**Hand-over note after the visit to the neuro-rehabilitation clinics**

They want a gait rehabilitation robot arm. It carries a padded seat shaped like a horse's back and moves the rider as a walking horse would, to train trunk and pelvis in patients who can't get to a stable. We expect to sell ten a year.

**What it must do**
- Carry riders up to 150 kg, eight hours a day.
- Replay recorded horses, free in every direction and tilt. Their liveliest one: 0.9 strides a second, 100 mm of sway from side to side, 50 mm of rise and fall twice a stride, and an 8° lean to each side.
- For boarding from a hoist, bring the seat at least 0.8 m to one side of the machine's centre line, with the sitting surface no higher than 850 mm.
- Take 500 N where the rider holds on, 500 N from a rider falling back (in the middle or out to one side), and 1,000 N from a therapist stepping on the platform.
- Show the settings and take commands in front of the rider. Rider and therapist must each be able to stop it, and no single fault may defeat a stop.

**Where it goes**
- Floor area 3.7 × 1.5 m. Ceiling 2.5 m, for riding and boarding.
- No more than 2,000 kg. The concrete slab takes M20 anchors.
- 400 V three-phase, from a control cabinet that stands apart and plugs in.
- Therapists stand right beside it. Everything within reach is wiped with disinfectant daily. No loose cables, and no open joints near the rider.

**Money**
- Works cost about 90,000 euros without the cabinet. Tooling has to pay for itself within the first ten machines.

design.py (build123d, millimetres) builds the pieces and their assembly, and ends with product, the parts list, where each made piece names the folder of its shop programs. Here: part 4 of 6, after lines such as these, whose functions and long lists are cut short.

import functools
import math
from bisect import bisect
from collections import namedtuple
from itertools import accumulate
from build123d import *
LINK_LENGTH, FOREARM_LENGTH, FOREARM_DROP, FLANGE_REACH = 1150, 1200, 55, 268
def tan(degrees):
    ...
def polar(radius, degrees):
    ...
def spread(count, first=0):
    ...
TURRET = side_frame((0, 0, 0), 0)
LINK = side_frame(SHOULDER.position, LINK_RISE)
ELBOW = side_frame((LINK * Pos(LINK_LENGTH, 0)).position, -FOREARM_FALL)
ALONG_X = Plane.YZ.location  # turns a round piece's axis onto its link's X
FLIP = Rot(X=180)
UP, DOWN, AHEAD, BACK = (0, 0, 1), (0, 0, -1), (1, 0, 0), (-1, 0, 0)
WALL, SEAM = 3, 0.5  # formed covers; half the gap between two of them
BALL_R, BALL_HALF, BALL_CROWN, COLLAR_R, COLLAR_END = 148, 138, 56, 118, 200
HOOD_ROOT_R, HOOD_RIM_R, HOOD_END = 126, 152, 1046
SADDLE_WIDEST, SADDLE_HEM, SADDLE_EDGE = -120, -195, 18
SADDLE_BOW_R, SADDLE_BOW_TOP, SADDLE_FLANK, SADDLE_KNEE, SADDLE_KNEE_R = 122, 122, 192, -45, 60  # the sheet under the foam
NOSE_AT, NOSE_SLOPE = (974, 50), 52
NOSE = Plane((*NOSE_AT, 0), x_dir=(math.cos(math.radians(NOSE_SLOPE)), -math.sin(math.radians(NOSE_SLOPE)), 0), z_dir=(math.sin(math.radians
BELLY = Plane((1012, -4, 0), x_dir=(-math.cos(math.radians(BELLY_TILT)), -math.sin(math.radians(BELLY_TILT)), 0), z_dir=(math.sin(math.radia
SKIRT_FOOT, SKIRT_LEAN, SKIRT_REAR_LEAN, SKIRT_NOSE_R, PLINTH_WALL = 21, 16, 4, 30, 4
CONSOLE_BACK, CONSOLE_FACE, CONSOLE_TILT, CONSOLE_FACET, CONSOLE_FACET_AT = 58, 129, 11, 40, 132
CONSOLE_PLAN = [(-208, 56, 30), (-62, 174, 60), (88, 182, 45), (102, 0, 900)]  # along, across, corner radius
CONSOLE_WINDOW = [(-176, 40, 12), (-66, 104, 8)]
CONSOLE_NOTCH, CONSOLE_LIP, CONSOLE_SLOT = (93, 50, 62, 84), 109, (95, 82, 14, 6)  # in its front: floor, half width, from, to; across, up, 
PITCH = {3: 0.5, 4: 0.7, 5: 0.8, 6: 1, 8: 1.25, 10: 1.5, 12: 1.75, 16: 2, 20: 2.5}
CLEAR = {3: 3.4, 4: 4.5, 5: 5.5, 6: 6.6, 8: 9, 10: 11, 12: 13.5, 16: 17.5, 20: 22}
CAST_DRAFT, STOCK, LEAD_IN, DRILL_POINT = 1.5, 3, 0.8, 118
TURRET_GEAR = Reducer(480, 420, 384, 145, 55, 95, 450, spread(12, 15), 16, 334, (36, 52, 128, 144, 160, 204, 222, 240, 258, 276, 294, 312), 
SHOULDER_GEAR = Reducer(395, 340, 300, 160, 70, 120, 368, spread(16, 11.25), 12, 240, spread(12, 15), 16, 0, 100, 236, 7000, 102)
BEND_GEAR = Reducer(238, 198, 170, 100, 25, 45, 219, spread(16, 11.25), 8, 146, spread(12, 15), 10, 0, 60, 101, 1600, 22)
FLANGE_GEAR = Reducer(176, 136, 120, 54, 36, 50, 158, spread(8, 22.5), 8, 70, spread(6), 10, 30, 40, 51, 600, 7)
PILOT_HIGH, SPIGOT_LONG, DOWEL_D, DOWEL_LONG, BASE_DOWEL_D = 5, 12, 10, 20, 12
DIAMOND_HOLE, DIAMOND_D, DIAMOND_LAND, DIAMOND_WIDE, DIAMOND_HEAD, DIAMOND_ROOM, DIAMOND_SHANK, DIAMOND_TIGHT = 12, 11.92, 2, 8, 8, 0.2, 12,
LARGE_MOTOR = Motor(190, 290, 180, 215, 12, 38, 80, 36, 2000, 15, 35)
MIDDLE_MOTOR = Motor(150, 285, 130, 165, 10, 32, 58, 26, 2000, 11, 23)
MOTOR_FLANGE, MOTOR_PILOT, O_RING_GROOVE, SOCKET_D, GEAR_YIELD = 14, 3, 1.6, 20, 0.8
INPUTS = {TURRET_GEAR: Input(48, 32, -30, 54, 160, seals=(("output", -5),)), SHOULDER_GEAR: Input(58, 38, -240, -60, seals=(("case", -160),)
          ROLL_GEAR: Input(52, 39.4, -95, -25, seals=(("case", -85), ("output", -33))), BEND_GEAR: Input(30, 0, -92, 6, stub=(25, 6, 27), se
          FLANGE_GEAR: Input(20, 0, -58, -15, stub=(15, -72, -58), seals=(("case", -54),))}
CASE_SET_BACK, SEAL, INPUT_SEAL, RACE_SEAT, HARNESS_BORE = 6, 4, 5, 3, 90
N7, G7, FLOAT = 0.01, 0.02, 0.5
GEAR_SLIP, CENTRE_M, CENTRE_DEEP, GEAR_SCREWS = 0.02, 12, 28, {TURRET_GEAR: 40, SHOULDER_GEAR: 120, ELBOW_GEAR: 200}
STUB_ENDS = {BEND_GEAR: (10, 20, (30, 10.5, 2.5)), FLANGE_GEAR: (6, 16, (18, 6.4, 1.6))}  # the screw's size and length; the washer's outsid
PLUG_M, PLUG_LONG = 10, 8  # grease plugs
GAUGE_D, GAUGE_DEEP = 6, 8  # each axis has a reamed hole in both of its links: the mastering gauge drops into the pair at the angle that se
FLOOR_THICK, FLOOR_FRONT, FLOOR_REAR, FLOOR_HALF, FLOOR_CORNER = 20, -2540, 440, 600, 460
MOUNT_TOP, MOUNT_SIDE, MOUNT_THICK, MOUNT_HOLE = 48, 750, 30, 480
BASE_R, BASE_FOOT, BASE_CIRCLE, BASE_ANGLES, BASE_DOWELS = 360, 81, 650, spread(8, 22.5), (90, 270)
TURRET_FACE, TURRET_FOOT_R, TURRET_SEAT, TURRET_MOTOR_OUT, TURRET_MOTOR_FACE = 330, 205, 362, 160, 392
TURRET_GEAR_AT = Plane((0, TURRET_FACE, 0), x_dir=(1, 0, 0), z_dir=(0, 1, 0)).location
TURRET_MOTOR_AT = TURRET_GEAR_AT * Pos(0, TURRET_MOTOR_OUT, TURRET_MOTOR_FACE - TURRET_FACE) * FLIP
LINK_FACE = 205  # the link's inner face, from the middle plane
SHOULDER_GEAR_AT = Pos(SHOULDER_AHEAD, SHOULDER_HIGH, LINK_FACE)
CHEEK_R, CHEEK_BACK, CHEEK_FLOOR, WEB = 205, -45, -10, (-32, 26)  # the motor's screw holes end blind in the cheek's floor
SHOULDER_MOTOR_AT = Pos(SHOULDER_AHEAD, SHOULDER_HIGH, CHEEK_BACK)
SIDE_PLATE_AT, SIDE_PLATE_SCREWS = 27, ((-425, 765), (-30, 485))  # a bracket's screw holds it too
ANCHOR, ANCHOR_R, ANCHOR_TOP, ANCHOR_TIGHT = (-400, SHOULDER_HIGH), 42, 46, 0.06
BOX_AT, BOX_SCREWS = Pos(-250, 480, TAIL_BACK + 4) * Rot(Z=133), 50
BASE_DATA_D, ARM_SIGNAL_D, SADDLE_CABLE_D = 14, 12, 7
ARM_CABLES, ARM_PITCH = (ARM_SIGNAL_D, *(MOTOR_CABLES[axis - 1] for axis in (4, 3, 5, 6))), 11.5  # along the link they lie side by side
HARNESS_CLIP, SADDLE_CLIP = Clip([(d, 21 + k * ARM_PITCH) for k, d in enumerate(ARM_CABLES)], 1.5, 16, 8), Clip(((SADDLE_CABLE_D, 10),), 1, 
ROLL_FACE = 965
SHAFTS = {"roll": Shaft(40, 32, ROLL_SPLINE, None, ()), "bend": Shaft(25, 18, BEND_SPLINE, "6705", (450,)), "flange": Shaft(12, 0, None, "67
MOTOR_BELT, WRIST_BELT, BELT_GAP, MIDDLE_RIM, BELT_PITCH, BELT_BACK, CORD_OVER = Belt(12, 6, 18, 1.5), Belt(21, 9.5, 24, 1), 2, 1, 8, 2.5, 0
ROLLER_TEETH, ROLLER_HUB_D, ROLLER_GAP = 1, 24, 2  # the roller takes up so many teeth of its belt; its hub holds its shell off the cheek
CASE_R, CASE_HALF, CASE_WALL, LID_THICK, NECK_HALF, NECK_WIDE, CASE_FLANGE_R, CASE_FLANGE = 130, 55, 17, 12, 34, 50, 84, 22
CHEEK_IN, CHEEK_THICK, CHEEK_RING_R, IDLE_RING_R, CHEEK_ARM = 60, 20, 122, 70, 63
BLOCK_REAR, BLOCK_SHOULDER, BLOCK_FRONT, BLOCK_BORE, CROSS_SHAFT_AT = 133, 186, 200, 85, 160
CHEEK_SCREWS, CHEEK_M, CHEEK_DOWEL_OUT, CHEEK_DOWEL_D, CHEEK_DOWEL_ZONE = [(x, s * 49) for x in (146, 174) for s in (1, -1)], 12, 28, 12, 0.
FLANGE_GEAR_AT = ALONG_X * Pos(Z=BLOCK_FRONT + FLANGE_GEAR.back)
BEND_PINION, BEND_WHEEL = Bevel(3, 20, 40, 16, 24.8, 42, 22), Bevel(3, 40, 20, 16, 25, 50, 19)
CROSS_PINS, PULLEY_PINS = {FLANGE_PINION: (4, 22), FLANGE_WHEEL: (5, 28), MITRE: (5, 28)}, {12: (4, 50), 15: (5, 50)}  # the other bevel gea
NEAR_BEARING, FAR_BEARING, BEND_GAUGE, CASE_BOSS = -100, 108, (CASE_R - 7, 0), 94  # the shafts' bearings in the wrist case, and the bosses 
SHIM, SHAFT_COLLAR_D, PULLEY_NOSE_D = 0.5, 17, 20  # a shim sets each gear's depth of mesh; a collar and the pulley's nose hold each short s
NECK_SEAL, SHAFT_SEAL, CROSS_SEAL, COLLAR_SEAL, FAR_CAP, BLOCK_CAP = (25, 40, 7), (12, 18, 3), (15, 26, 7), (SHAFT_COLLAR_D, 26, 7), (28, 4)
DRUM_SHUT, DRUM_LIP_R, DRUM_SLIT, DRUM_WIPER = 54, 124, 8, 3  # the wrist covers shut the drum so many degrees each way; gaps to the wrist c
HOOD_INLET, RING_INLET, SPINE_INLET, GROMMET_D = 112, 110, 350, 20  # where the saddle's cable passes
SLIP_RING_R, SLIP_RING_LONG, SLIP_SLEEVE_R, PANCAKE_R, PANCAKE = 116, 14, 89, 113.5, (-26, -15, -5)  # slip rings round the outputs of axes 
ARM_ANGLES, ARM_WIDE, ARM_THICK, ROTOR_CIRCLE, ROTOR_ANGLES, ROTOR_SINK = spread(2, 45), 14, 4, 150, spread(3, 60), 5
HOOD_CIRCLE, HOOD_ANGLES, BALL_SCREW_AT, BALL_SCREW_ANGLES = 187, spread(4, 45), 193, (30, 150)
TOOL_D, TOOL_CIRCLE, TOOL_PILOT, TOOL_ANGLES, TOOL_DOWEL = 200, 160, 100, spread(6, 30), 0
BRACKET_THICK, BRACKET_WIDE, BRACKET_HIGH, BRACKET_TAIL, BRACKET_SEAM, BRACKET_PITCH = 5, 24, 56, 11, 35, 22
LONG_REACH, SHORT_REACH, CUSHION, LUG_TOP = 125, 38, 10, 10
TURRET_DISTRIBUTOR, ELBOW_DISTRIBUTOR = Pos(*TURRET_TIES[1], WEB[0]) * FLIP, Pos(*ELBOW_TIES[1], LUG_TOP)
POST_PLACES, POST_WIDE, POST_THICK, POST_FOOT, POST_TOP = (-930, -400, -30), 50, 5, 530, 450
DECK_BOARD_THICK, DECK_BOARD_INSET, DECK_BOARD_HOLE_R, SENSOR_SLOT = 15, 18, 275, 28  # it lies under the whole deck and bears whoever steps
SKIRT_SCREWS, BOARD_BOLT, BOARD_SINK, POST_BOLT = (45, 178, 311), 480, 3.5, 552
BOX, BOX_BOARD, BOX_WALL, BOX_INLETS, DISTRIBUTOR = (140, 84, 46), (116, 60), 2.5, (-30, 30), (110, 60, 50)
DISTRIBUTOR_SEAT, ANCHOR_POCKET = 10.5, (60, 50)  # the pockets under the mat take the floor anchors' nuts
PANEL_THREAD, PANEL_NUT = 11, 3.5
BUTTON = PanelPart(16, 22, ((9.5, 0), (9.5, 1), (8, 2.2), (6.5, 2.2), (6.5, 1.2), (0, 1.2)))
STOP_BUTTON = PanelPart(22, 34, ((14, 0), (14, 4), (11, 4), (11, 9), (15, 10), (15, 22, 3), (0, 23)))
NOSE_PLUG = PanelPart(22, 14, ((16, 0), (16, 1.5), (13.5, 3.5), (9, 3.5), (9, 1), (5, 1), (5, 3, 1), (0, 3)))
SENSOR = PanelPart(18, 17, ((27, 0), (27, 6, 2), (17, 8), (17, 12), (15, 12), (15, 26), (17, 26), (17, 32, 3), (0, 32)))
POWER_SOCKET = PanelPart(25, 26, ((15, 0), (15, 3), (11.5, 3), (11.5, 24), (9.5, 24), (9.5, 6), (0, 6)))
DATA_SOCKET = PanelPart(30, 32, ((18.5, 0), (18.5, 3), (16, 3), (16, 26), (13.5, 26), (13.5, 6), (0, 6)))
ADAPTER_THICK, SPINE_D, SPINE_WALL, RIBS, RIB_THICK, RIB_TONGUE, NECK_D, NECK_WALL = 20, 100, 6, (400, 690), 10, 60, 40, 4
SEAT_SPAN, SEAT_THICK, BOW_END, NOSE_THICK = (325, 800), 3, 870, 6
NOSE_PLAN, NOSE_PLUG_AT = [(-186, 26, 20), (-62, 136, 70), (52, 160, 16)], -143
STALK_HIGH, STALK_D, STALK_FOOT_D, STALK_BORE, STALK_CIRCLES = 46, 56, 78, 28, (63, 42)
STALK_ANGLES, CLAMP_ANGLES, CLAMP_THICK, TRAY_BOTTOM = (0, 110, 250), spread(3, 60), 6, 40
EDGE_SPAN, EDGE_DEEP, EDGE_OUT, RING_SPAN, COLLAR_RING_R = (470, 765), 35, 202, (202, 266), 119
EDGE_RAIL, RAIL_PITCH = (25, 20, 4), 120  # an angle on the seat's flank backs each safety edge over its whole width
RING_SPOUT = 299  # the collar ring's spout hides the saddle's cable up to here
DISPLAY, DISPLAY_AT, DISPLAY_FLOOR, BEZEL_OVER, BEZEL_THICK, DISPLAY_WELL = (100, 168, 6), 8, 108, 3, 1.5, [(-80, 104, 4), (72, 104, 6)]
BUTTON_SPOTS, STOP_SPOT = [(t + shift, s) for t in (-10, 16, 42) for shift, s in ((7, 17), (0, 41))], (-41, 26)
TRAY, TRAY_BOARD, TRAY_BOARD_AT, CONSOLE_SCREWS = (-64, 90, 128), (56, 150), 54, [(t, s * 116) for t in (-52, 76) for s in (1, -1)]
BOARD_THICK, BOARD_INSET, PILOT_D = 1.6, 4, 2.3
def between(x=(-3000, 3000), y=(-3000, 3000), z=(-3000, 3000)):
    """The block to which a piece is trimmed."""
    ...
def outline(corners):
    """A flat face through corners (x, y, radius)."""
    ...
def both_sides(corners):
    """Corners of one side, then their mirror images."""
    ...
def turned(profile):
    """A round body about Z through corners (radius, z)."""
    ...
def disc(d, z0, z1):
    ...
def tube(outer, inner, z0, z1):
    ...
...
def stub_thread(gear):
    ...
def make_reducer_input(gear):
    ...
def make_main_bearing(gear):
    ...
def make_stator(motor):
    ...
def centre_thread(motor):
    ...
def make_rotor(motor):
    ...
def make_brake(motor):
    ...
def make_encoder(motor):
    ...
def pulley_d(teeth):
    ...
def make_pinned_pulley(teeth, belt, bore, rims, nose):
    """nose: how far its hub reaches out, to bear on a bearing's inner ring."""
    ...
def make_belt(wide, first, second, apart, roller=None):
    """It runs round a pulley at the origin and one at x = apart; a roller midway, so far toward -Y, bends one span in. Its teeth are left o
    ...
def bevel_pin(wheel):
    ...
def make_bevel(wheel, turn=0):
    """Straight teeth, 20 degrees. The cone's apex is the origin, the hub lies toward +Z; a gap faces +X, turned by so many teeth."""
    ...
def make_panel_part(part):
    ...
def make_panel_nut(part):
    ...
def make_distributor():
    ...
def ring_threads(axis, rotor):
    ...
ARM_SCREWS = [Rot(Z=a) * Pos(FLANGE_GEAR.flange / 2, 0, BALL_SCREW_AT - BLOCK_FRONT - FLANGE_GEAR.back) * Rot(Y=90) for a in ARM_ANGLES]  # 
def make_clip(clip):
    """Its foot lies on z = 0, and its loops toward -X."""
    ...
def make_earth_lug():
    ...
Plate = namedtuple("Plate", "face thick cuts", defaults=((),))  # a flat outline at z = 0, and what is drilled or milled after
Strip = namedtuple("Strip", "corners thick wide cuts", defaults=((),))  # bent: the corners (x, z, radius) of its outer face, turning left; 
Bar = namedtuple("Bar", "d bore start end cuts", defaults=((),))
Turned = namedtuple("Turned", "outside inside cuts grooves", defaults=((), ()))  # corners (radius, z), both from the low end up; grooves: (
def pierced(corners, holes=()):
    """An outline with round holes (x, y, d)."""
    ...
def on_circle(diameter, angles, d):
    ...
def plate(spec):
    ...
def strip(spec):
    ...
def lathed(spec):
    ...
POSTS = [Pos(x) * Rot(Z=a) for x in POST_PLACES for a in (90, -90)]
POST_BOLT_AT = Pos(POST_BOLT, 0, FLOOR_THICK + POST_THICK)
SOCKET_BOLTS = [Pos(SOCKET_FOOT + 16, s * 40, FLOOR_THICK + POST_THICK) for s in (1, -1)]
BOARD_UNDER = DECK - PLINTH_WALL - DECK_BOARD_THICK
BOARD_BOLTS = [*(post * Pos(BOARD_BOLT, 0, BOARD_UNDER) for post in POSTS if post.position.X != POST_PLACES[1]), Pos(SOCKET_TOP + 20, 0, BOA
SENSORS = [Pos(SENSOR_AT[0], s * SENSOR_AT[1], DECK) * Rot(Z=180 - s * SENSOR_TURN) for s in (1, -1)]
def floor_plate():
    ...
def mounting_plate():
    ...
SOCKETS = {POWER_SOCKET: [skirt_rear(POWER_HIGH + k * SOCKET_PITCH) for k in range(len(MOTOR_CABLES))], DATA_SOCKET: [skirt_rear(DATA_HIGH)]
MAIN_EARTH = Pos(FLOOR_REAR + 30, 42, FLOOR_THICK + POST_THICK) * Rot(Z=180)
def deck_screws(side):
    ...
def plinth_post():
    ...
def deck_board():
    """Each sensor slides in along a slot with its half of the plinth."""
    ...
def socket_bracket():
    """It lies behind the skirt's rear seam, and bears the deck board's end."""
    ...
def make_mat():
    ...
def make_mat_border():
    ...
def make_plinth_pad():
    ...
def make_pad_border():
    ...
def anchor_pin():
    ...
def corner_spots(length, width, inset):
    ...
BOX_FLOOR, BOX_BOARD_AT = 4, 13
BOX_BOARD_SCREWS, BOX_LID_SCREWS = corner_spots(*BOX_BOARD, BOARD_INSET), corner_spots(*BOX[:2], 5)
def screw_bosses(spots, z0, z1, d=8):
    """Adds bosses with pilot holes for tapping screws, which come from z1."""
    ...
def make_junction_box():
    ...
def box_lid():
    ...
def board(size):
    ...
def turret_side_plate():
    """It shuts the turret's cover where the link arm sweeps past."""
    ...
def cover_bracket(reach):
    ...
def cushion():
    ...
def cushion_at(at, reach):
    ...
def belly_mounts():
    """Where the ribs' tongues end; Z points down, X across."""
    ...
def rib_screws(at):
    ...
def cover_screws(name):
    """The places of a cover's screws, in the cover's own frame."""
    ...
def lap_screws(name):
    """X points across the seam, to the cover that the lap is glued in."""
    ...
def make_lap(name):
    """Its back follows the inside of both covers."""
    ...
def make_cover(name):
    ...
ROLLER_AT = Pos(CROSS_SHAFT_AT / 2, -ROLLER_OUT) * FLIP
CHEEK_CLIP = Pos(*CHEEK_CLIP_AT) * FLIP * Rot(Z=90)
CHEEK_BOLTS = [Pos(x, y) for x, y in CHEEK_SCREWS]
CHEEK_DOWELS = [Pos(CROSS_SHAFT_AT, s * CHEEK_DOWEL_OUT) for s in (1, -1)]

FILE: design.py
def cheek(driven):
    """The arm from axis 5 to the head block: bolted to the reducer, or bored for the far bearing. Both faces are milled, flat and parallel within 0.03."""
    radius, top = CHEEK_RING_R if driven else IDLE_RING_R, Pos(Z=CHEEK_THICK)
    with BuildSketch() as shape:
        Circle(radius)
        with Locations((BLOCK_SHOULDER - 1, 0)):
            RectangleRounded(BLOCK_SHOULDER, 2 * CHEEK_ARM, 8, align=(Align.MAX, Align.CENTER))
    cuts = drilled(within(top, CHEEK_BOLTS), CLEAR[CHEEK_M], CHEEK_THICK + 1) + reamed(within(top, CHEEK_DOWELS), CHEEK_DOWEL_D, CHEEK_THICK + 1)
    if driven:
        cuts += bored(top, BEND_GEAR.spigot, CHEEK_THICK + 0.5, BEND_GEAR.spigot - 4) + tapped(circle_of(top, BEND_GEAR.case_circle, BEND_GEAR.case_angles), BEND_GEAR.case_m, CHEEK_THICK + 3)
        cuts += reamed([top * Pos(*BEND_GAUGE)], GAUGE_D, CHEEK_THICK + 1)
    else:
        cuts += bored(FLIP, BEARINGS["6010"][1], CHEEK_THICK - 2, 70) + tapped([ROLLER_AT], 8, 14) + tapped([CHEEK_CLIP], SADDLE_CLIP.m, 11)
    holes = [(0, 0, BEND_GEAR.spigot - 4 if driven else 70), (CROSS_SHAFT_AT, 0, 24)]
    return Plate(pierced(shape.face().outer_wire(), holes), CHEEK_THICK, cuts)


BALL_SCREWS = [Rot(X=a) * Pos(BALL_SCREW_AT, FLANGE_GEAR.flange / 2) * Rot(X=-90) for a in BALL_SCREW_ANGLES]
BLOCK_PLUGS = [facing((CROSS_SHAFT_AT, s * FLANGE_GEAR.flange / 2, 0), (0, s, 0)) for s in (1, -1)]


def head_block():
    """Its axis is Z, along the head; its cuts are given in the head's frame."""
    r, gear, wide = FLANGE_GEAR.flange / 2, FLANGE_GEAR, BEARINGS["6002"][2]
    cuts = tapped([side * at for side in (Pos(), FLIP) for at in BALL_SCREWS], 4, 10) + gauge_hole((BALL_SCREW_AT - 8, r, 0), (0, 1, 0))
    cuts += tapped(BLOCK_PLUGS, PLUG_M, PLUG_LONG + 4) + drilled(BLOCK_PLUGS, 6, r - BLOCK_BORE / 2 + 2)
    cuts += tapped(within(FLANGE_GEAR_AT, ARM_SCREWS), 4, 9) + [Cut("flat", Pos(BLOCK_FRONT + 1, 0, -CHEEK_IN - CHEEK_THICK) * FLIP, 2 * CHEEK_ARM - 40, BLOCK_FRONT - BLOCK_SHOULDER + 2, above=r - CHEEK_IN - CHEEK_THICK)]  # for the belt
    for z, side, floats in ((CHEEK_IN, Pos(), 1), (-CHEEK_IN, FLIP, 0)):
        axis = Pos(CROSS_SHAFT_AT, 0, z) * side
        cuts += [Cut("flat", Pos(BLOCK_SHOULDER, 0, z) * side, 2 * CHEEK_ARM + 14, BLOCK_SHOULDER - BLOCK_REAR, above=r - CHEEK_IN), *bored(axis, BEARINGS["6002"][1] + floats * G7, wide + floats * FLOAT), *bored(axis, CROSS_SEAL[1], 22),
                 *tapped([Pos(Z=z) * at * side for at in CHEEK_BOLTS], CHEEK_M, 23), *reamed([Pos(Z=z) * at * side for at in CHEEK_DOWELS], CHEEK_DOWEL_D, 16)]
    cuts = [c._replace(at=ALONG_X.inverse() * c.at) for c in cuts] + tapped(circle_of(Pos(Z=BLOCK_FRONT), gear.case_circle, gear.case_angles), gear.case_m, 17)
    inside = [(BLOCK_BORE / 2 + LEAD_IN, BLOCK_REAR), (BLOCK_BORE / 2, BLOCK_REAR + LEAD_IN), (BLOCK_BORE / 2, BLOCK_FRONT - 5), (gear.spigot / 2, BLOCK_FRONT - 5), (gear.spigot / 2, BLOCK_FRONT - LEAD_IN), (gear.spigot / 2 + LEAD_IN, BLOCK_FRONT)]
    return Turned([(r - 1, BLOCK_REAR), (r, BLOCK_REAR + 1), (r, BLOCK_FRONT)], inside, cuts)


TOOL_BACK, TOOL_RECESS = BLOCK_FRONT + FLANGE_GEAR.back, 7
ROTOR_SCREWS = circle_of(Pos(Z=FLANGE_REACH - ROTOR_SINK), ROTOR_CIRCLE, ROTOR_ANGLES)
RING_SCREWS = [Rot(Z=a) * Pos(TOOL_D / 2, 0, TOOL_BACK + 9) * Rot(Y=90) for a in spread(2, 15)]


def tool_flange():
    """ISO 9409-1-160-6-M12."""
    r, gear, floor, front = TOOL_D / 2, FLANGE_GEAR, FLANGE_REACH - TOOL_RECESS, Pos(Z=FLANGE_REACH)
    cuts = [*drilled(circle_of(Pos(Z=floor), gear.circle, gear.angles), CLEAR[gear.m], 12), *reamed(circle_of(Pos(Z=floor), gear.circle, [gear.dowel]), DOWEL_D, 12),
            *tapped(circle_of(front, TOOL_CIRCLE, TOOL_ANGLES), 12, 22), *reamed(circle_of(front, TOOL_CIRCLE, [TOOL_DOWEL]), DOWEL_D, 10), *tapped(RING_SCREWS, 4, 10),
            *seats(ROTOR_SCREWS, 8, ROTOR_SINK), *drilled(ROTOR_SCREWS, CLEAR[4], FLANGE_REACH - TOOL_BACK), *gauge_hole((*polar(r, -15), TOOL_BACK + 9), (*polar(1, -15), 0))]
    inside = [(gear.pilot / 2 + LEAD_IN, TOOL_BACK), (gear.pilot / 2, TOOL_BACK + LEAD_IN), (gear.pilot / 2, floor), (TOOL_PILOT / 2, floor), (TOOL_PILOT / 2, FLANGE_REACH - LEAD_IN), (TOOL_PILOT / 2 + LEAD_IN, FLANGE_REACH)]
    return Turned([(r - 1, TOOL_BACK), (r, TOOL_BACK + 1), (r, FLANGE_REACH - 1), (r - 1, FLANGE_REACH)], inside, cuts)


# ---------------------------------------------------------------- wrist covers
def make_wrist_cover():
    with BuildPart() as half:
        add(ball_body(0) & between(z=(SEAM, 3000)))
        add(ball_body(WALL), mode=Mode.SUBTRACT)
        # Only the way of the wrist's neck is open: a lip lies over the wrist case's face, and a wiper stands before its rim at each end.
        lip, arc = CASE_HALF + DRUM_SLIT, lambda corners: Rot(Z=DRUM_SHUT) * Solid.revolve(Plane.XZ * outline(corners), 360 - 2 * DRUM_SHUT, Axis.Z)
        add(arc(square(CASE_R, BALL_R + 1, 0, CASE_HALF + 2)), mode=Mode.SUBTRACT)
        add(arc(square(DRUM_LIP_R, BALL_R - 1, lip, lip + WALL)))
        add([Rot(Z=s * DRUM_SHUT) * between((CASE_R + DRUM_WIPER, BALL_R - 1), (0, -s * WALL), (SEAM, lip + WALL)) for s in (1, -1)])
        tall = COLLAR_R - FLANGE_GEAR.flange / 2
        add([at * disc(13, 0.2, tall - 1) for at in BALL_SCREWS])
        add([at * turned([(0, 0), (CLEAR[4] / 2, 0), (CLEAR[4] / 2, 4), (4.2, 4), (4.2, tall + 1), (0, tall + 1)]) for at in BALL_SCREWS], mode=Mode.SUBTRACT)
    return half.part


def make_wrist_hood():
    foot, rim, bore = ROLL_FACE - CASE_SET_BACK, HOOD_RIM_R - WALL, SLIP_SLEEVE_R + 0.5
    with BuildPart() as hood:
        add(turned([(bore, foot), (HOOD_ROOT_R, foot), (HOOD_RIM_R, HOOD_END), (rim, HOOD_END), (HOOD_ROOT_R - WALL + 1, foot + WALL), (bore, foot + WALL)]))
        add([at * disc(CLEAR[4], -1, 4) for at in circle_of(Pos(Z=foot), HOOD_CIRCLE, HOOD_ANGLES)], mode=Mode.SUBTRACT)
        add(Pos(HOOD_INLET, 0, foot) * disc(12, -1, 4), mode=Mode.SUBTRACT)  # for the saddle's cable
    return hood.part


def make_collar_ring():
    (start, end), r, grip = RING_SPAN, COLLAR_RING_R, TOOL_D / 2 + 0.25
    grooves = [p for z in (start + 10, start + 21) for p in ((r, z), (r - 1.5, z + 1), (r - 1.5, z + 2), (r, z + 3))]
    with BuildPart() as ring:
        add(turned([(r - 4, start), (r - 1, start), (r, start + 1), *grooves, (r, TOOL_BACK), (grip + 4, TOOL_BACK + 3), (grip + 4, end), (grip, end), (grip, TOOL_BACK - 1), (r - 4, TOOL_BACK - 4)]))
        with PolarLocations(0, 2):  # its two latches, made in one with it
            add(between((r - 2, r + 4), (-9, 9), (start + 8, start + 28)) + between((r, r + 6), (-6, 6), (start + 10, start + 16)))
        add([at * disc(CLEAR[4], -1, 5) for at in RING_SCREWS] + [at * disc(8.5, 4, 6) for at in RING_SCREWS], mode=Mode.SUBTRACT)
        add(Pos(-RING_INLET, 0) * disc(14, TOOL_BACK - 1, RING_SPOUT))  # a spout for the saddle's cable
        add(Pos(-RING_INLET, 0) * disc(10, TOOL_BACK - 8, RING_SPOUT + 1), mode=Mode.SUBTRACT)
    return ring.part


# ---------------------------------------------------------------- saddle
SPINE_START = FLANGE_REACH + ADAPTER_THICK
GROMMET_AT = Pos(-SPINE_D / 2, 0, SPINE_INLET) * Rot(Y=-90)


def saddle_adapter():
    r, pilot, bore, top = TOOL_D / 2, TOOL_PILOT / 2 - 0.02, SPINE_D / 2 - SPINE_WALL, Pos(Z=SPINE_START)
    return Turned([(pilot - LEAD_IN, FLANGE_REACH - 5), (pilot, FLANGE_REACH - 5 + LEAD_IN), (pilot, FLANGE_REACH), (r, FLANGE_REACH), (r, SPINE_START - 1), (r - 1, SPINE_START)], [(bore, FLANGE_REACH - 5), (bore, SPINE_START)],
                  drilled(circle_of(top, TOOL_CIRCLE, TOOL_ANGLES), CLEAR[12], ADAPTER_THICK + 1) + reamed(circle_of(top, TOOL_CIRCLE, [TOOL_DOWEL]), DOWEL_D, ADAPTER_THICK + 1))


def spine():
    return Bar(SPINE_D, SPINE_D - 2 * SPINE_WALL, SPINE_START, RIBS[1], drilled([GROMMET_AT], GROMMET_D, SPINE_WALL + 3))


def flank_lean():
    across, down = SADDLE_FLANK - SADDLE_KNEE_R, SADDLE_BOW_TOP - SADDLE_BOW_R - SADDLE_KNEE
    return math.degrees(math.atan2(across, down) - math.asin((SADDLE_BOW_R - SADDLE_KNEE_R) / math.hypot(across, down)))


def flank(less, down):
    """A point (across, up) on the saddle's sloping flank, so far down from where the round back ends."""
    (x, y), (dx, dy) = polar(SADDLE_BOW_R - less, 90 - flank_lean()), polar(down, -flank_lean())
    return x + dx, SADDLE_BOW_TOP - SADDLE_BOW_R + y + dy


def bow_corners(less, hem):
    """The seat's section (across, up, radius), from one hem over the back to the other."""
    (x, y), slope, side = flank(less, 0), tan(flank_lean()), SADDLE_FLANK - less
    knee = (side, y - (side - x) * slope, SADDLE_KNEE_R - less)
    return [(side, hem, 0), knee, (0, y + x * slope, SADDLE_BOW_R - less), (-knee[0], *knee[1:]), (-side, hem, 0)]


def flank_screws(less):
    """Places (across, along, up) of the screws that hold the seat on a rib."""
    (x, y), (nx, ny) = flank(less, 60), polar(1, 90 - flank_lean())
    return [facing((s * x, 0, y), (s * nx, 0, ny)) for s in (1, -1)]


SEAT_AT = Plane((sum(SEAT_SPAN) / 2, 0, 0), x_dir=(0, 0, 1), z_dir=(0, 1, 0)).location


def seat_screws(less=0):
    return [Pos(0, x + RIB_THICK / 2 - SEAT_AT.position.X) * at for x in RIBS for at in flank_screws(less)]


RAILS = [Pos(sum(EDGE_SPAN) / 2, SADDLE_HEM - EDGE_RAIL[2], s * SADDLE_FLANK) * Rot(Y=90 - 90 * s) for s in (1, -1)]  # in the head's frame: X along, Y up, Z out


def rail_screws(grip):
    """They come from inside the seat."""
    return [Pos(x, 15, -grip) * FLIP for x in (-RAIL_PITCH, 0, RAIL_PITCH)]


def rail_threads():
    return tapped(rail_screws(0), 5, EDGE_RAIL[2] + 2)


def make_edge_rail():
    high, wide, thick = EDGE_RAIL
    with BuildPart() as rail:
        extrude(Plane.ZY * outline([(0, 0), (wide, 0), (wide, thick), (thick, thick), (thick, high), (0, high)]), (EDGE_SPAN[1] - EDGE_SPAN[0]) / 2, both=True)
        machine(rail_threads())
    return rail.part


def seat_shell():
    rails = [SEAT_AT.inverse() * rail * at * FLIP for rail in RAILS for at in rail_screws(0)]
    return Strip(bow_corners(0, SADDLE_HEM), SEAT_THICK, SEAT_SPAN[1] - SEAT_SPAN[0], drilled(seat_screws(), CLEAR[6], 5) + drilled(rails, CLEAR[5], 5))


def rib_at(k):
    return Plane((RIBS[k], 0, 0), x_dir=(0, 0, -1), z_dir=(1, 0, 0)).location


def rib(k):
    (x, y), tongue = flank(SEAT_THICK, 105), belly_mounts()[k]
    top, low = bow_corners(SEAT_THICK, 0)[2], tongue.position.Y
    corners = [(x, y, 6), top, (-x, y, 6), (-RIB_TONGUE, low, 10), (RIB_TONGUE, low, 10)]
    holes = [(0, 0, NECK_D - 2 * NECK_WALL - 6)] if k else [(0, 0, SPINE_D + 0.08), *on_circle(TOOL_CIRCLE, [a + 90 for a in TOOL_ANGLES], 18)]
    edge = [Pos(Z=RIB_THICK / 2) * Rot(X=-90) * at for at in flank_screws(SEAT_THICK)]
    return Plate(pierced(corners, holes), RIB_THICK, tapped(edge, 6, 14) + tapped([rib_at(k).inverse() * at for at in rib_screws(tongue)], 5, 14))


NECK_FROM, NECK_TO = Vector(RIBS[1] + RIB_THICK, 0), (NOSE * Pos(Z=-NOSE_THICK)).position
NECK_RISE = math.degrees(math.atan2((NECK_TO - NECK_FROM).Y, (NECK_TO - NECK_FROM).X))
NECK_AT = Pos(NECK_FROM) * Rot(Z=NECK_RISE) * ALONG_X
NECK_MITRES = (NECK_RISE, NECK_RISE + NOSE_SLOPE - 90)


def make_neck():
    length = (NECK_TO - NECK_FROM).length
    with BuildPart() as neck:
        add(tube(NECK_D, NECK_D - 2 * NECK_WALL, -NECK_D, length + NECK_D))
        split(bisect_by=Plane((0, 0, 0), z_dir=(-tan(NECK_MITRES[0]), 0, 1)), keep=Keep.TOP)
        split(bisect_by=Plane((0, 0, length), z_dir=(-tan(NECK_MITRES[1]), 0, 1)), keep=Keep.BOTTOM)
    return neck.part


def nose_plate():
    return Plate(pierced(both_sides(NOSE_PLAN), [(0, 0, GROMMET_D), (NOSE_PLUG_AT, 0, NOSE_PLUG.thread + 0.4), *on_circle(STALK_CIRCLES[0], STALK_ANGLES, CLEAR[6])]), NOSE_THICK)


def stalk():
    r, foot = STALK_D / 2, STALK_FOOT_D / 2
    return Turned([(foot, 0), (foot, 12), (r + 3, 22), (r, 30), (r, STALK_HIGH)], [(STALK_BORE / 2, 0), (STALK_BORE / 2, STALK_HIGH)],
                  tapped(circle_of(Pos(), STALK_CIRCLES[0], STALK_ANGLES, flip=True), 6, 10) + tapped(circle_of(Pos(Z=STALK_HIGH), STALK_CIRCLES[1], CLAMP_ANGLES), 6, 13))


def console_clamp():
    """It fills the console's tray, and carries the handle's load into the stalk."""
    (rear, front, half), gap = TRAY, WALL + 0.5
    holes = [(0, 0, GROMMET_D), *on_circle(STALK_CIRCLES[1], CLAMP_ANGLES, CLEAR[6]), *((x, y, 6) for x, y in CONSOLE_SCREWS), *((x, y, 9) for x, y in TRAY_BOARD_SCREWS)]
    return Plate(pierced(square(rear + gap, front - gap, gap - half, half - gap, 7), holes), CLAMP_THICK)


def saddle_hollow():
    """What the seat, the belly and the nose plate take out of the foam; it is open downward."""
    slant = math.cos(math.radians(NOSE_SLOPE))
    window = outline(both_sides([(NOSE_AT[0] + t * slant - 6 * (t < 0) + 90 * (t > 0), half + 2, r and min(r, 20) * 0.8) for t, half, r in NOSE_PLAN]))
    with BuildPart() as hollow:
        extrude(Plane.ZY * outline(bow_corners(0, -400)), BOW_END, dir=(1, 0, 0))
        add(BELLY * between((-200, 400), (2 - SADDLE_FLANK, SADDLE_FLANK - 2), (-1, 400)) & between(y=(-400, 400)))
        extrude(Plane.XZ * window, 400, both=True)
        add(between((EDGE_SPAN[0] - 2, EDGE_SPAN[1] + 2), (-400, SADDLE_HEM + EDGE_RAIL[0] - 2), (-SADDLE_FLANK - 6, SADDLE_FLANK + 6)))  # for the rails
    return hollow.part


def make_saddle_pad():
    with BuildPart() as pad:
        add(saddle_body())
        add(saddle_hollow(), mode=Mode.SUBTRACT)
    return pad.part


# ---------------------------------------------------------------- console
CONSOLE_TOP = Pos(Z=CONSOLE_FACE) * Rot(Y=-CONSOLE_TILT)


def facet(side):
    return CONSOLE_TOP * Pos(0, side * CONSOLE_FACET_AT) * Rot(X=-side * CONSOLE_FACET)


BUTTONS = [facet(side) * Pos(t, side * s) for side in (1, -1) for t, s in BUTTON_SPOTS]
STOPS = [facet(side) * Pos(STOP_SPOT[0], side * STOP_SPOT[1]) for side in (1, -1)]
TRAY_BOARD_SCREWS = [(TRAY_BOARD_AT + x, y) for x, y in corner_spots(*TRAY_BOARD, BOARD_INSET)]


def console_plan(less):
    with BuildSketch() as plan:
        add(outline(both_sides(CONSOLE_PLAN)))
        if less:
            offset(amount=-less)
    return plan.face()


def console_body(less):
    with BuildPart() as console:
        extrude(Pos(Z=CONSOLE_BACK) * console_plan(less), 120, dir=(0, 0, 1))
        for at in (CONSOLE_TOP, facet(1), facet(-1)):
            split(bisect_by=Plane(at * Pos(Z=-less)), keep=Keep.BOTTOM)
        if not less:
            fillet([e for e in edges() if e.bounding_box().min.Z > CONSOLE_BACK + 1 and sum(f.normal_at().Z > 0.5 for f in faces() if e in f.edges()) == 1], 5)
        add(Solid.extrude_taper(Pos(Z=DISPLAY_FLOOR - less) * outline(both_sides([(t + math.copysign(less, t), half - 14 + less, r + less) for t, half, r in DISPLAY_WELL])), (0, 0, 45), -22), mode=Mode.SUBTRACT)
    return console.part


def make_console():
    with BuildPart() as console:
        add(console_body(0))
        extrude(outline(both_sides(CONSOLE_WINDOW)), 200, dir=(0, 0, 1), mode=Mode.SUBTRACT)
        add(console_body(WALL) & between(x=(CONSOLE_WINDOW[1][0] + 6, 300)), mode=Mode.SUBTRACT)
        (floor, half, low, high), (across, up, long, wide) = CONSOLE_NOTCH, CONSOLE_SLOT
        add(between((floor - WALL, 200), (-half - WALL, half + WALL), (CONSOLE_BACK, high + WALL)) & console_body(0))
        extrude(Pos(Z=CONSOLE_BACK) * outline(square(floor - WALL, CONSOLE_LIP, -half - WALL, half + WALL, 4)), low - CONSOLE_BACK, dir=(0, 0, 1))
        add(between((floor, 200), (-half, half), (low, high)), mode=Mode.SUBTRACT)
        extrude(Plane.YZ.offset(floor - 5) * Pos(across, up) * slot(long, wide), 20, dir=(1, 0, 0), mode=Mode.SUBTRACT)
        for t, across in CONSOLE_SCREWS:  # posts down to the clamp; the rear ones grow out of the handle's roots
            top, foot = CONSOLE_FACE + t * tan(CONSOLE_TILT) - 1.5, STALK_HIGH + CLAMP_THICK
            add([Pos(t, across) * disc(14, foot, top), *[between((t - 10, t), (across - 7, across + 7), (CONSOLE_BACK, top - 1))] * (t < 0)])
            add(Pos(t, across) * disc(4.3, foot, foot + 24), mode=Mode.SUBTRACT)
        add([at * disc(part.thread + 0.4, -WALL - 1, 1) for part, places in ((BUTTON, BUTTONS), (STOP_BUTTON, STOPS)) for at in places], mode=Mode.SUBTRACT)
        add(between((DISPLAY_AT + 12, DISPLAY_AT + 28), (-12, 12), (DISPLAY_FLOOR - 5, DISPLAY_FLOOR + 1)), mode=Mode.SUBTRACT)
    return console.part


def display_bezel():
    outer, inner = (outline(square(-DISPLAY[0] / 2 - more, DISPLAY[0] / 2 + more, -DISPLAY[1] / 2 - more, DISPLAY[1] / 2 + more, 3)).outer_wire() for more in (BEZEL_OVER, -BEZEL_OVER))
    return Plate(Face(outer, [inner]), BEZEL_THICK)


def make_console_back():
    (rear, front, half), plate_at = TRAY, CONSOLE_BACK - WALL
    with BuildPart() as back:
        add(Solid.extrude(Pos(Z=plate_at) * console_plan(1), (0, 0, WALL)) & between(x=(CONSOLE_WINDOW[1][0] + 2, 300)))
        extrude(Pos(Z=TRAY_BOTTOM) * outline(square(rear, front, -half, half, 10)), plate_at - TRAY_BOTTOM, dir=(0, 0, 1))
        extrude(Pos(Z=STALK_HIGH) * outline(square(rear + WALL, front - WALL, WALL - half, half - WALL, 7)), 20, dir=(0, 0, 1), mode=Mode.SUBTRACT)
        screw_bosses(TRAY_BOARD_SCREWS, TRAY_BOTTOM + 1, CONSOLE_BACK)
        add([Pos(x, y) * disc(d, TRAY_BOTTOM, STALK_HIGH) for x, y, d in ((0, 0, STALK_D + 1), *((x, y, 6) for x, y in CONSOLE_SCREWS))], mode=Mode.SUBTRACT)
    return back.part


# ---------------------------------------------------------------- the plan: pieces, their copies, joins and order
PIECES, SHAPES, PLACES, BODIES, JOINS = {}, {}, {}, {}, []
WHITE, BLACK, ORANGE, CREAM, GREY = "#f4f4f2 plastic", "#141416 plastic", "#f57a14 plastic", "#f0ece0 plastic", "dark grey paint"
SEEN_SCREWS = ("Cover screw", "Short cover screw", "Lap screw", "Deck screw")  # their heads show, and are bright
STEEL, STRONG, BRIGHT, ALLOY, SHEET_ALLOY = "mild steel S235", "structural steel S355", "steel C45", "aluminium 6061-T6", "aluminium 5052-H32"


def made(name, shape, material, finish, **words):
    PIECES[name], SHAPES[name] = {"folder": name.lower().replace(" ", "_"), "material": material, "finish": finish, **words}, shape
    return name


def bought(name, shape, sold_as, finish=None, **words):
    PIECES[name], SHAPES[name] = {"bought": sold_as, **({"finish": finish} if finish else {}), **words}, shape
    return name


def copies(name):
    return [at * SHAPES[name] for at in PLACES[name]]


def stand(name, body, places):
    """Enters copies of a piece, and gives their names."""
    known = PLACES.setdefault(name, [])
    names = [f"{name}-{len(known) + k + 1}" for k in range(len(places))]
    known.extend(places)
    BODIES.setdefault(body, []).extend(names)
    return names


def heading(at, way):
    return [round(v, 5) + 0.0 for v in (at * Pos(*way)).position - at.position]


def put(names, at, way, travel):
    return [{"put": names, "from": heading(at, way), "travel": travel}]


def fit(name, body, places, way=UP, travel=150, join=None):
    """Steps that bring copies to their places, from a way in each one's own frame. join: its kind, and the other copies."""
    places, steps = places if isinstance(places, list) else [places], {}
    for k, (copy, at) in enumerate(zip(stand(name, body, places), places)):
        steps.setdefault(tuple(heading(at, way)), put([], at, way, travel)[0])["put"].append(copy)
        if join:
            JOINS.extend([copy, other, join[0]] for other in (join[1:] if len(places) == 1 or len(join) == 2 else [join[1 + k]]))
    return list(steps.values())


def group(name, steps, at, way, travel):
    return [{"group": name, "steps": steps}, *put(["@" + name], at, way, travel)]


def sideways(name, body, places, lift, aside):
    """For copies that something stands over: each comes from the way that aside gives, then down by lift."""
    return [{"put": [copy], "path": [heading(at, (0, 0, lift)), list(aside(at))]} for copy, at in zip(stand(name, body, places), places)]


def screws(name, body, places, m, length, standard="ISO4762", aside=None):
    # Socket cap screws are of class 12.9. Machine screws get medium threadlocker; those through plastic have a nylon patch instead, and the earth screws a serrated washer, which is left out
    if name not in PIECES:
        bought(name, make_screw(standard, m, length), f"{standard} {'M' * (standard != 'TAPPING')}{m}x{length}", "stainless steel" * (name in SEEN_SCREWS))
    if aside:
        return sideways(name, body, places, length + 2, aside)
    return fit(name, body, places, travel=length + 12)


def outward(axis, far=200):
    """The way square off a frame's Z."""
    return lambda at: Vector(heading(axis, Vector(*tuple((axis.inverse() * at).position)[:2]).normalized() * far))


def dowels(name, body, places, into, d=DOWEL_D, length=DOWEL_LONG):
    """Half of each stands out of the face at its place."""  # m6 in H7, drawn at its nominal size
    return fit(bought(name, make_dowel(d, length), f"ISO2338 {d}x{length}"), body, [at * Pos(Z=-length / 2) for at in places], travel=length, join=("press", into))


def cross_pin(body, at, size, across, shaft, wheel):
    (d, length), name = size, "Pulley pin" if size == PULLEY_PINS[12] else f"Cross pin {size[1]}"
    return fit(bought(name, make_dowel(d, length), f"ISO2338 {d}x{length}"), body, at * Pos(0, -length / 2) * Rot(X=-90), travel=across + 2, join=("press", shaft, wheel))


def pinned(name, wheel, body, at, shaft):
    """A hand pin press, whose fork reaches behind the hub, keeps the force off the bearings."""
    return cross_pin(body, at * Pos(Z=bevel_pin(wheel)), CROSS_PINS[wheel], wheel.hub, shaft, name + "-1")


def earthed(body, at):
    """On a spot that is left bare."""
    return fit(bought("Earth lug", make_earth_lug(), "ring terminal M6, 4 mm2", "nickel", material="copper"), body, at, travel=20) + screws("Earth screw", body, [at * Pos(Z=1)], 6, 8)


def slip_ring(axis, shape, sold_as, grams, at, bodies, turn=0):
    """It slides onto its reducer as one unit."""
    names = [bought(f"{axis} slip ring {part}", shape(k), sold_as + ", 8 ways, 24 V 2 A", "black anodised aluminium", material="aluminium", grams=grams[k], **({"threads": threads_of(ring_threads(axis, k))} if k else {}))
             for k, part in enumerate(("stator", "rotor"))]
    return put([stand(name, bodies[k], [at * Rot(Z=turn * k)])[0] for k, name in enumerate(names)], at, UP, 80)

def bearing(size, at, way, outer, inner, travel=160):
    """outer, inner: the body of each ring, and the copy that it is pressed to unless it floats."""
    rings = []
    for side, (body, *seat) in (("outer", outer), ("inner", inner)):
        rings += stand(bought(f"Bearing {size} {side} ring", make_bearing_ring(size, side == "outer"), f"sealed ball bearing {size}-2RS/C3, greased for life", "steel"), body, [at])
        JOINS.extend([rings[-1], copy, "press"] for copy in seat)
    return put(rings, at, way, travel)


def shim(size, body, at, way):
    """On a bearing's inner ring; it is chosen so that the gears have their backlash."""
    bore, _, _, ring = BEARINGS[size]
    return fit(bought(f"Shim {bore}", tube(math.floor(ring), bore + 0.1, 0, SHIM), f"shim ring {bore} x {math.floor(ring)} x {SHIM}", "steel", material="steel"), body, at, way, 100)


def cable_clip(body, at):
    return fit(bought("Cable clip", make_clip(SADDLE_CLIP), f"lined cable clip for {SADDLE_CABLE_D} mm", "zinc steel", material="steel"), body, at, travel=20) + screws("Hood screw", body, [at * Pos(Z=SADDLE_CLIP.thick)], 4, 10, "ISO7380")


def steadies(name, axis):
    """Bearings that are pressed on a long shaft, and slide in the bore of the one round it."""
    shaft = SHAFTS[name]
    bore, outside, wide, _ = BEARINGS[shaft.steady]
    steady = bought(f"Bearing {shaft.steady}", tube(outside, bore, 0, wide), f"sealed ball bearing {shaft.steady}-2RS, greased for life", "steel")
    return [step for z in shaft.steadies for step in fit(steady, f"{name} shaft", axis * Pos(Z=z), DOWN if z < FOREARM_LENGTH / 2 else UP, 750, ("press", f"{name.title()} shaft-1"))]


def lip_seal(size, body, at, way, seat, travel=40):
    """It is open toward +Z."""
    name = bought(f"Lip seal {size[0]}", make_lip_seal(*size), "shaft seal {} x {} x {}".format(*size), "black rubber", material="rubber NBR")
    return fit(name, body, at, way, travel, ("press", seat))


def sealing_cap(size, body, at, seat):
    return fit(bought(f"Sealing cap {size[0]}", make_sealing_cap(*size), "sealing cap {} x {}".format(*size), "black rubber", material="rubber NBR"), body, at, DOWN, 30, ("press", seat))


def grease_plugs(body, places):
    threads = [thread(PLUG_M, PITCH[PLUG_M], 0, -PLUG_LONG, True)]
    return fit(bought("Grease plug", make_screw("ISO4026", PLUG_M, PLUG_LONG), f"screw plug M{PLUG_M}, coated with sealant", "zinc steel", material="steel", threads=threads), body, places, travel=20)


def washers(m, body, places, aside=None):
    bore, outside, thick = WASHERS[m]
    name = bought(f"Washer {m}", tube(outside, bore, 0, thick), f"ISO7089 M{m}")
    return sideways(name, body, places, 16, aside) if aside else fit(name, body, places, travel=16)


def washered(name, body, places, m, length, aside=None):
    """Screws on washers, for aluminium."""
    return washers(m, body, places, aside) + screws(name, body, [at * Pos(Z=WASHERS[m][2]) for at in places], m, length, aside=aside)


def reducer_part(axis, gear, part, shape, share, body, places):
    sold_as = f"cycloidal reducer {gear.ratio}:1, {gear.rated} N m, with main bearings, sealed and filled with grease"
    words = {"grams": round(1000 * gear.kg * share), "threads": threads_of(reducer_holes(gear, part))} if share else {"threads": threads_of(stub_thread(gear))} if part == "input gear" else {}
    finish = "black rubber" if part.endswith("seal") else "blackened steel" if part == "case" else "steel"
    return stand(bought(f"{axis} reducer {part}", shape, sold_as, finish, material="rubber NBR" if part.endswith("seal") else "steel", **words), body, places)


def input_gear(axis, gear, at, body, turn=0):
    return reducer_part(axis, gear, "input gear", make_reducer_input(gear), 0, body, [at * Pos(0, INPUTS[gear].out) * Rot(Z=turn)])


def reducer(axis, gear, at, bodies, way, turn=0, output_at=None):
    """bodies: those of its case, its output and, unless that comes with its motor or shaft, its input gear; turn: that of the input gear."""
    feed = INPUTS[gear]
    parts = [("case", make_reducer_case(gear), 0.42, bodies[0], [at]), ("output", make_reducer_output(gear), 0.52, bodies[1], [output_at or at]),
             ("bearing", make_main_bearing(gear), 0, bodies[0], [at * Pos(Z=z) for z in bearing_room(gear)[1]]), ("seal", make_lip_seal(gear.output, gear.output + 2 * SEAL, SEAL), 0, bodies[0], [at * Pos(Z=-CASE_SET_BACK - SEAL)])]
    parts += [("input seal", make_lip_seal(feed.outside, feed.outside + 2 * INPUT_SEAL, INPUT_SEAL), 0, bodies[where == "output"], [at * Pos(0, feed.out, z) * (Pos(Z=INPUT_SEAL) * FLIP if where == "output" else Pos())])
              for where, z in feed.seals]
    names = [name for part in parts for name in reducer_part(axis, gear, *part)] + [name for body in bodies[2:] for name in input_gear(axis, gear, at, body, turn)]
    return put(names, at, way, 2 * gear.length + 200)


def servomotor(kind, motor, at, body, rotor_body):
    sold_as = (f"synchronous servomotor 400 V {motor.torque * motor.rpm / 9550:.1f} kW, {motor.torque} N m at {motor.rpm} rpm and {motor.amps} A, "
               f"with thermal protector, 24 V {'60 N m ' * (motor is LARGE_MOTOR)}holding brake and two-channel absolute encoder, whose own gears count the turns without power")
    parts = (("stator", make_stator, 0.6, body, "black paint"), ("rotor", make_rotor, 0.25, rotor_body, "steel"), ("brake", make_brake, 0.12, body, GREY), ("encoder", make_encoder, 0.03, body, BLACK))
    names = [stand(bought(f"{kind} {part}", make(motor), sold_as, finish, material="steel", grams=round(1000 * motor.kg * share)), on, [at])[0] for part, make, share, on, finish in parts]
    if threads := threads_of(centre_thread(motor)):
        PIECES[f"{kind} rotor"]["threads"] = threads
    return put(names, at, DOWN, motor.shaft_long + 60)


def motor_screws(kind, motor, at, body):
    return screws(f"{kind} screw", body, circle_of(at, motor.circle, spread(4, 45), -MOTOR_FLANGE, True), motor.m, {12: 35, 10: 30, 8: 40}[motor.m])


def main_motor(axis, motor, at, body, gear, gear_at, turn=0):
    """On the bench the reducer's input gear is slid onto the keyed shaft and screwed against its end, with sealant under the head. Motor and gear then slide in and out as one, without force."""
    ring, rotor, feed = bought(f"{axis} motor O-ring", make_o_ring(motor.pilot + 2, 2), f"ORING {motor.pilot + 2}x2"), f"{axis.lower()} rotor", INPUTS[gear]
    geared = servomotor(f"{axis} motor", motor, at, body, rotor) + put(input_gear(axis, gear, gear_at, rotor, turn), at, UP, motor.shaft_long)
    geared += screws(f"{axis} input screw", rotor, [gear_at * Pos(0, feed.out) * gear_tip(gear) * Pos(Z=-CENTRE_M)], CENTRE_M, GEAR_SCREWS[gear])
    return fit(ring, body, at * Pos(Z=-O_RING_GROOVE / 2), DOWN, 30) + group(f"{axis.lower()} motor", geared, at, DOWN, feed.end - feed.start + 60) + motor_screws(f"{axis} motor", motor, at, body)


def case_screws(axis, gear, at, body, length):
    return screws(f"{axis} case screw", body, circle_of(at, gear.case_circle, gear.case_angles, -gear.front), gear.case_m, length)


def diamond_pin(name, body, at, into):
    """Its shank is pressed in along Z; X points to the round fit that it works with. Both its holes are H7."""
    pin = bought(name, make_diamond_pin(), f"hardened diamond locating pin, shank {DOWEL_D} p6 x {DIAMOND_SHANK}, head {DIAMOND_D} x {DIAMOND_HEAD}", "steel", material="steel")
    return fit(pin, body, at, DOWN, DOWEL_LONG, ("press", into))


def output_dowel(axis, gear, at, body, link):
    """It is pressed into the link on the bench, and slides into the reducer's output."""
    return diamond_pin(f"{axis} dowel", body, at * Rot(Z=gear.dowel + 180) * Pos(-gear.circle / 2), link)


def stub_wheel(axis, gear, name, wheel, body, apex):
    """A bevel gear on a reducer's input, with its washer and screw."""
    m, length, (outside, bore, thick) = STUB_ENDS[gear]
    steps = fit(bevel(name, wheel, 0.5), body, apex, DOWN)
    toe = apex * Pos(Z=SHAPES[name].faces().filter_by(Plane.XY).sort_by(Axis.Z)[0].center().Z) * FLIP
    washer = bought(f"{axis} input washer", tube(outside, bore, 0, thick), f"large washer ISO 7093-{m}", "zinc steel", material="steel")
    return steps + fit(washer, body, toe) + screws(f"{axis} input screw", body, [toe * Pos(Z=thick)], m, length, "ISO7380")


def output_screws(axis, gear, at, body, grip, length, aside=None):
    return screws(f"{axis} output screw", body, circle_of(at, gear.circle, gear.angles, grip), gear.m, length, aside=aside)


def under_bracket(at, more=0):
    return at * Pos(Z=-BRACKET_THICK - more) * FLIP


def brackets(body, places, reach, clipped=(), standing=False):
    """Each with its screw, and the cushion that the covers are pulled against; some screws hold a clip of the harness too."""
    name = made("Long bracket" if reach == LONG_REACH else "Short bracket", strip(cover_bracket(reach)), STRONG, "zinc steel")
    steps = [s for at in places for s in fit(name, body, at, UP if standing else AHEAD, 60)]
    pads = fit(made("Cushion", plate(cushion()), "rubber", "black rubber"), body, [cushion_at(at, reach) for at in places], travel=20, join=("glue", *(s["put"][0] for s in steps)))
    if standing:
        return steps + screws("Post screw", body, places, 8, 20) + pads
    if clipped:
        steps += fit(bought("Harness clip", make_clip(HARNESS_CLIP), "lined multiple cable clip for {}, {}, {}, {} and {} mm".format(*ARM_CABLES), "zinc steel", material="steel"), body, [under_bracket(places[k]) for k in clipped], travel=30)
    return steps + screws("Bracket screw", body, [under_bracket(at, HARNESS_CLIP.thick * (k in clipped)) for k, at in enumerate(places)], 8, 16) + pads


def covered(name, body, at, way, travel, finish=WHITE, length=20):
    steps = fit(made(name, make_cover(name), "ABS", finish), body, at, way, travel)
    return steps + screws("Cover screw" if length == 20 else "Short cover screw", body, within(at, cover_screws(name)), 5, length, "ISO7380")


def lapped(name, laps, way):
    """A cover of the forearm, with its laps glued in."""
    steps = fit(made(name, make_cover(name), "ABS", WHITE), "forearm", ELBOW)
    return steps + [step for lap in laps for step in fit(made(lap, make_lap(lap), "PA12", WHITE), "forearm", ELBOW, way, 40, ("glue", name + "-1"))]


def lap_fixing(*laps):
    return screws("Lap screw", "forearm", [ELBOW * at for lap in laps for at in lap_screws(lap)], 4.2, 13, "TAPPING")


def panel_parts(name, part, sold_as, finish, grams, body, places, panel=WALL):
    outer, inner = [thread(part.thread, 1, 0, -PANEL_THREAD, True)], [thread(part.thread, 1, 0, -PANEL_NUT)]
    bought(name, make_panel_part(part), sold_as, finish, material="plastic", grams=grams, threads=outer)
    bought(name + " nut", make_panel_nut(part), f"panel nut M{part.thread} x 1", "nickel", material="brass", threads=inner)
    return fit(name, body, places, travel=part.deep + 10) + fit(name + " nut", body, [at * Pos(Z=-panel) for at in places], DOWN, part.deep + 2)


def pulley(name, shape, teeth, belt, bore, **words):
    return bought(name, shape, f"steel timing pulley {BELT_PITCH}M-{belt.wide}, {teeth} teeth, for two belts, finished to bore {bore}", "blackened steel", material="steel", **words)


def pinned_pulley(name, teeth, belt, bore, rims, body, at, shaft, nose=0):
    steps = fit(pulley(name, make_pinned_pulley(teeth, belt, bore, rims, nose), teeth, belt, bore), body, at, DOWN)
    return steps + cross_pin(body, at * Pos(Z=belt.pulley / 2), PULLEY_PINS[bore], pulley_d(teeth), shaft, name + "-1")


def bevel(name, wheel, turn=0):
    drive = "" if wheel in CROSS_PINS else " with involute spline" if wheel is BEND_PINION else " with keyway"
    return bought(name, make_bevel(wheel, turn), f"hardened bevel gear, module {wheel.module}, {wheel.teeth} teeth, bore {wheel.bore}" + drive, "steel", material="steel")


def belt(name, size, teeth, apart, body, places, roller=None):
    length = BELT_PITCH * round(2 * apart / BELT_PITCH + sum(teeth) / 2 + (ROLLER_TEETH if roller else 0))
    bought(name, make_belt(size.each, *map(pulley_d, teeth), apart, roller), f"timing belt {length}-{BELT_PITCH}M-{size.each}, polyurethane with carbon cords, cut in pairs from one sleeve", "black rubber", material="rubber")
    # Each belt is endless, and is slipped over its pulleys while slack
    starts = ((size.pulley - BELT_GAP) / 2 - size.each, (size.pulley + BELT_GAP) / 2)
    return [{"put": [copy], "in_place": "wound"} for copy in stand(name, body, [at * Pos(Z=z) for z in starts for at in places])]


def distributor(body, at, wall, length):
    block = bought("Distributor", make_distributor(), "potted harness junction, 630 V 40 A, power and signals in screened chambers; its leads are moulded in and end in keyed plugs", BLACK, material="plastic", grams=480)
    return (fit(block, body, at, travel=50) + screws(f"{body.title()} distributor screw", body, [at * Pos(Z=DISTRIBUTOR_SEAT)], 6, length)
            + fit(bought("Distributor nut", make_nut(6, 10, 5.2, 7), "ISO7040 M6"), body, at * Pos(Z=-wall) * FLIP, travel=20))


def platform_steps():
    """Each half of the plinth comes off sideways, with the arm standing, and frees the floor anchors, the base's screws and the backs of the sockets."""
    here, gear_at, halves = Pos(), TURRET * TURRET_GEAR_AT, []
    sockets = (fit(made("Socket bracket", strip(socket_bracket()), STRONG, "zinc steel"), "frame", here) + earthed("frame", MAIN_EARTH)
               + panel_parts("Power socket", POWER_SOCKET, "keyed circular motor socket M23, 6 poles for three phases, earth and brake, 630 V 30 A", "nickel", 70, "frame", SOCKETS[POWER_SOCKET], POST_THICK)
               + panel_parts("Data socket", DATA_SOCKET, "keyed circular signal socket, shell 32, 41 poles, 60 V 3 A", "nickel", 130, "frame", SOCKETS[DATA_SOCKET], POST_THICK))
    for name, side, sensor in zip(("Plinth right", "Plinth left"), (1, -1), SENSORS):
        half = fit(made(name, make_cover(name), "ABS", WHITE), "frame", here) + panel_parts("Guard sensor", SENSOR, "laser guard sensor 24 V 3 W, two safe outputs", "black chrome", 150, "frame", [sensor], PLINTH_WALL)
        halves += group(name.lower(), half, here, (0, side, 0), 650) + screws("Short cover screw", "frame", cover_screws(name), 5, 10, "ISO7380") + screws("Deck screw", "frame", deck_screws(side), 4.8, 19, "TAPPING")
    return [*fit(made("Floor plate", plate(floor_plate()), STEEL, "white paint"), "frame", here),
            *fit(made("Mounting plate", plate(mounting_plate()), STRONG, "white paint"), "frame", Pos(Z=FLOOR_THICK), join=("weld", "Floor plate-1")),  # fillet weld
            *dowels("Base dowel", "frame", circle_of(Pos(Z=MOUNT_TOP), BASE_CIRCLE, BASE_DOWELS), "Mounting plate-1", BASE_DOWEL_D, 32),
            *fit(made("Base", make_base(), "cast iron", GREY), "frame", here), *screws("Base screw", "frame", circle_of(Pos(Z=BASE_FOOT), BASE_CIRCLE, BASE_ANGLES), 20, 60),
            *group("sockets", sockets, here, UP, 200), *fit(made("Plinth post", strip(plinth_post()), STRONG, "zinc steel"), "frame", POSTS),
            *screws("Post screw", "frame", SOCKET_BOLTS, 8, 20), *screws("Post screw", "frame", [at * POST_BOLT_AT for at in POSTS], 8, 20, aside=lambda at: (-120, 0, 20)),
            *reducer("Turret", TURRET_GEAR, gear_at, ("frame", "turret"), UP), *case_screws("Turret", TURRET_GEAR, gear_at, "frame", 65),
            *fit(made("Deck board", plate(deck_board()), "plywood", "plywood"), "frame", Pos(Z=BOARD_UNDER)),
            *screws("Deck board screw", "frame", [at * Pos(Z=DECK_BOARD_THICK - BOARD_SINK - 0.45) for at in BOARD_BOLTS], 5, 16, "ISO7380"), *halves,
            # Mat and pad lie on self-adhesive hook-and-loop tape, and only their borders are glued
            *fit(made("Mat", make_mat(), "foam", CREAM), "frame", here, travel=400, join=("glue", "Floor plate-1")),
            *fit(made("Mat border", make_mat_border(), "foam", ORANGE), "frame", here, BACK, 1800, ("glue", "Mat-1")),
            *fit(made("Plinth pad", make_plinth_pad(), "foam", CREAM), "frame", here, travel=400, join=("glue", "Plinth right-1", "Plinth left-1")),
            *fit(made("Pad border", make_pad_border(), "foam", ORANGE), "frame", here, travel=400, join=("glue", "Plinth pad-1"))]


def turret_steps():
    gear_at, shoulder_at, box = TURRET * TURRET_GEAR_AT, TURRET * SHOULDER_GEAR_AT, TURRET * BOX_AT
    feet = circle_of(box, 2 * BOX_SCREWS, (0, 180), BOX_FLOOR)
    pinned = fit(made("Turret", make_turret(), "ductile iron", GREY), "turret", TURRET) + output_dowel("Turret", TURRET_GEAR, gear_at, "turret", "Turret-1")
    return [*group("pinned turret", pinned, gear_at, UP, 150),
            *output_screws("Turret", TURRET_GEAR, gear_at, "turret", TURRET_SEAT - TURRET_FACE, 60), *main_motor("Turret", MIDDLE_MOTOR, TURRET * TURRET_MOTOR_AT, "turret", TURRET_GEAR, gear_at),
            *reducer("Shoulder", SHOULDER_GEAR, shoulder_at, ("turret", "link"), UP, output_at=LINK * Pos(Z=LINK_FACE)), *case_screws("Shoulder", SHOULDER_GEAR, shoulder_at, "turret", 70),
            *main_motor("Shoulder", LARGE_MOTOR, TURRET * SHOULDER_MOTOR_AT * Rot(Z=180), "turret", SHOULDER_GEAR, shoulder_at, 180),
            *fit(made("Junction box", make_junction_box(), "PA12", "grey plastic"), "turret", box),
            *fit(bought("Box washer", tube(18, 6.4, 0, 1.6), "large washer ISO 7093-6", "zinc steel", material="steel"), "turret", feet, travel=50),
            *screws("Box screw", "turret", [at * Pos(Z=1.6) for at in feet], 6, 16, "ISO7380"),
            *fit(made("Measuring board", plate(board(BOX_BOARD)), "FR4", "green"), "turret", box * Pos(Z=BOX_BOARD_AT)),
            *screws("Board screw", "turret", [box * Pos(x, y, BOX_BOARD_AT + BOARD_THICK) for x, y in BOX_BOARD_SCREWS], 2.9, 9.5, "TAPPING"),
            *fit(made("Box lid", plate(box_lid()), "ABS", "grey plastic"), "turret", box * Pos(Z=BOX[2])), *screws("Board screw", "turret", [box * Pos(x, y, BOX[2] + 3) for x, y in BOX_LID_SCREWS], 2.9, 9.5, "TAPPING"),
            *distributor("turret", TURRET * TURRET_DISTRIBUTOR, WEB[1] - WEB[0], 80),
            *brackets("turret", within(TURRET, turret_mounts()[0]), SHORT_REACH), *brackets("turret", within(TURRET, turret_mounts()[1]), LONG_REACH),
            *fit(made("Anchor pin", lathed(anchor_pin()), "alloy steel 42CrMo4", "blackened steel"), "turret", TURRET * Pos(*ANCHOR), join=("press", "Turret-1")),
            *fit(made("Turret side plate", plate(turret_side_plate()), SHEET_ALLOY, "white paint"), "turret", TURRET * Pos(Z=SIDE_PLATE_AT)),
            *screws("Side plate screw", "turret", [TURRET * Pos(x, y, SIDE_PLATE_AT + WALL) for x, y in SIDE_PLATE_SCREWS], 6, 12, "ISO7380"),
            *(step for at, reach in zip(recess_mounts(), (LONG_REACH, SHORT_REACH)) for step in brackets("turret", [TURRET * at], reach, standing=True))]
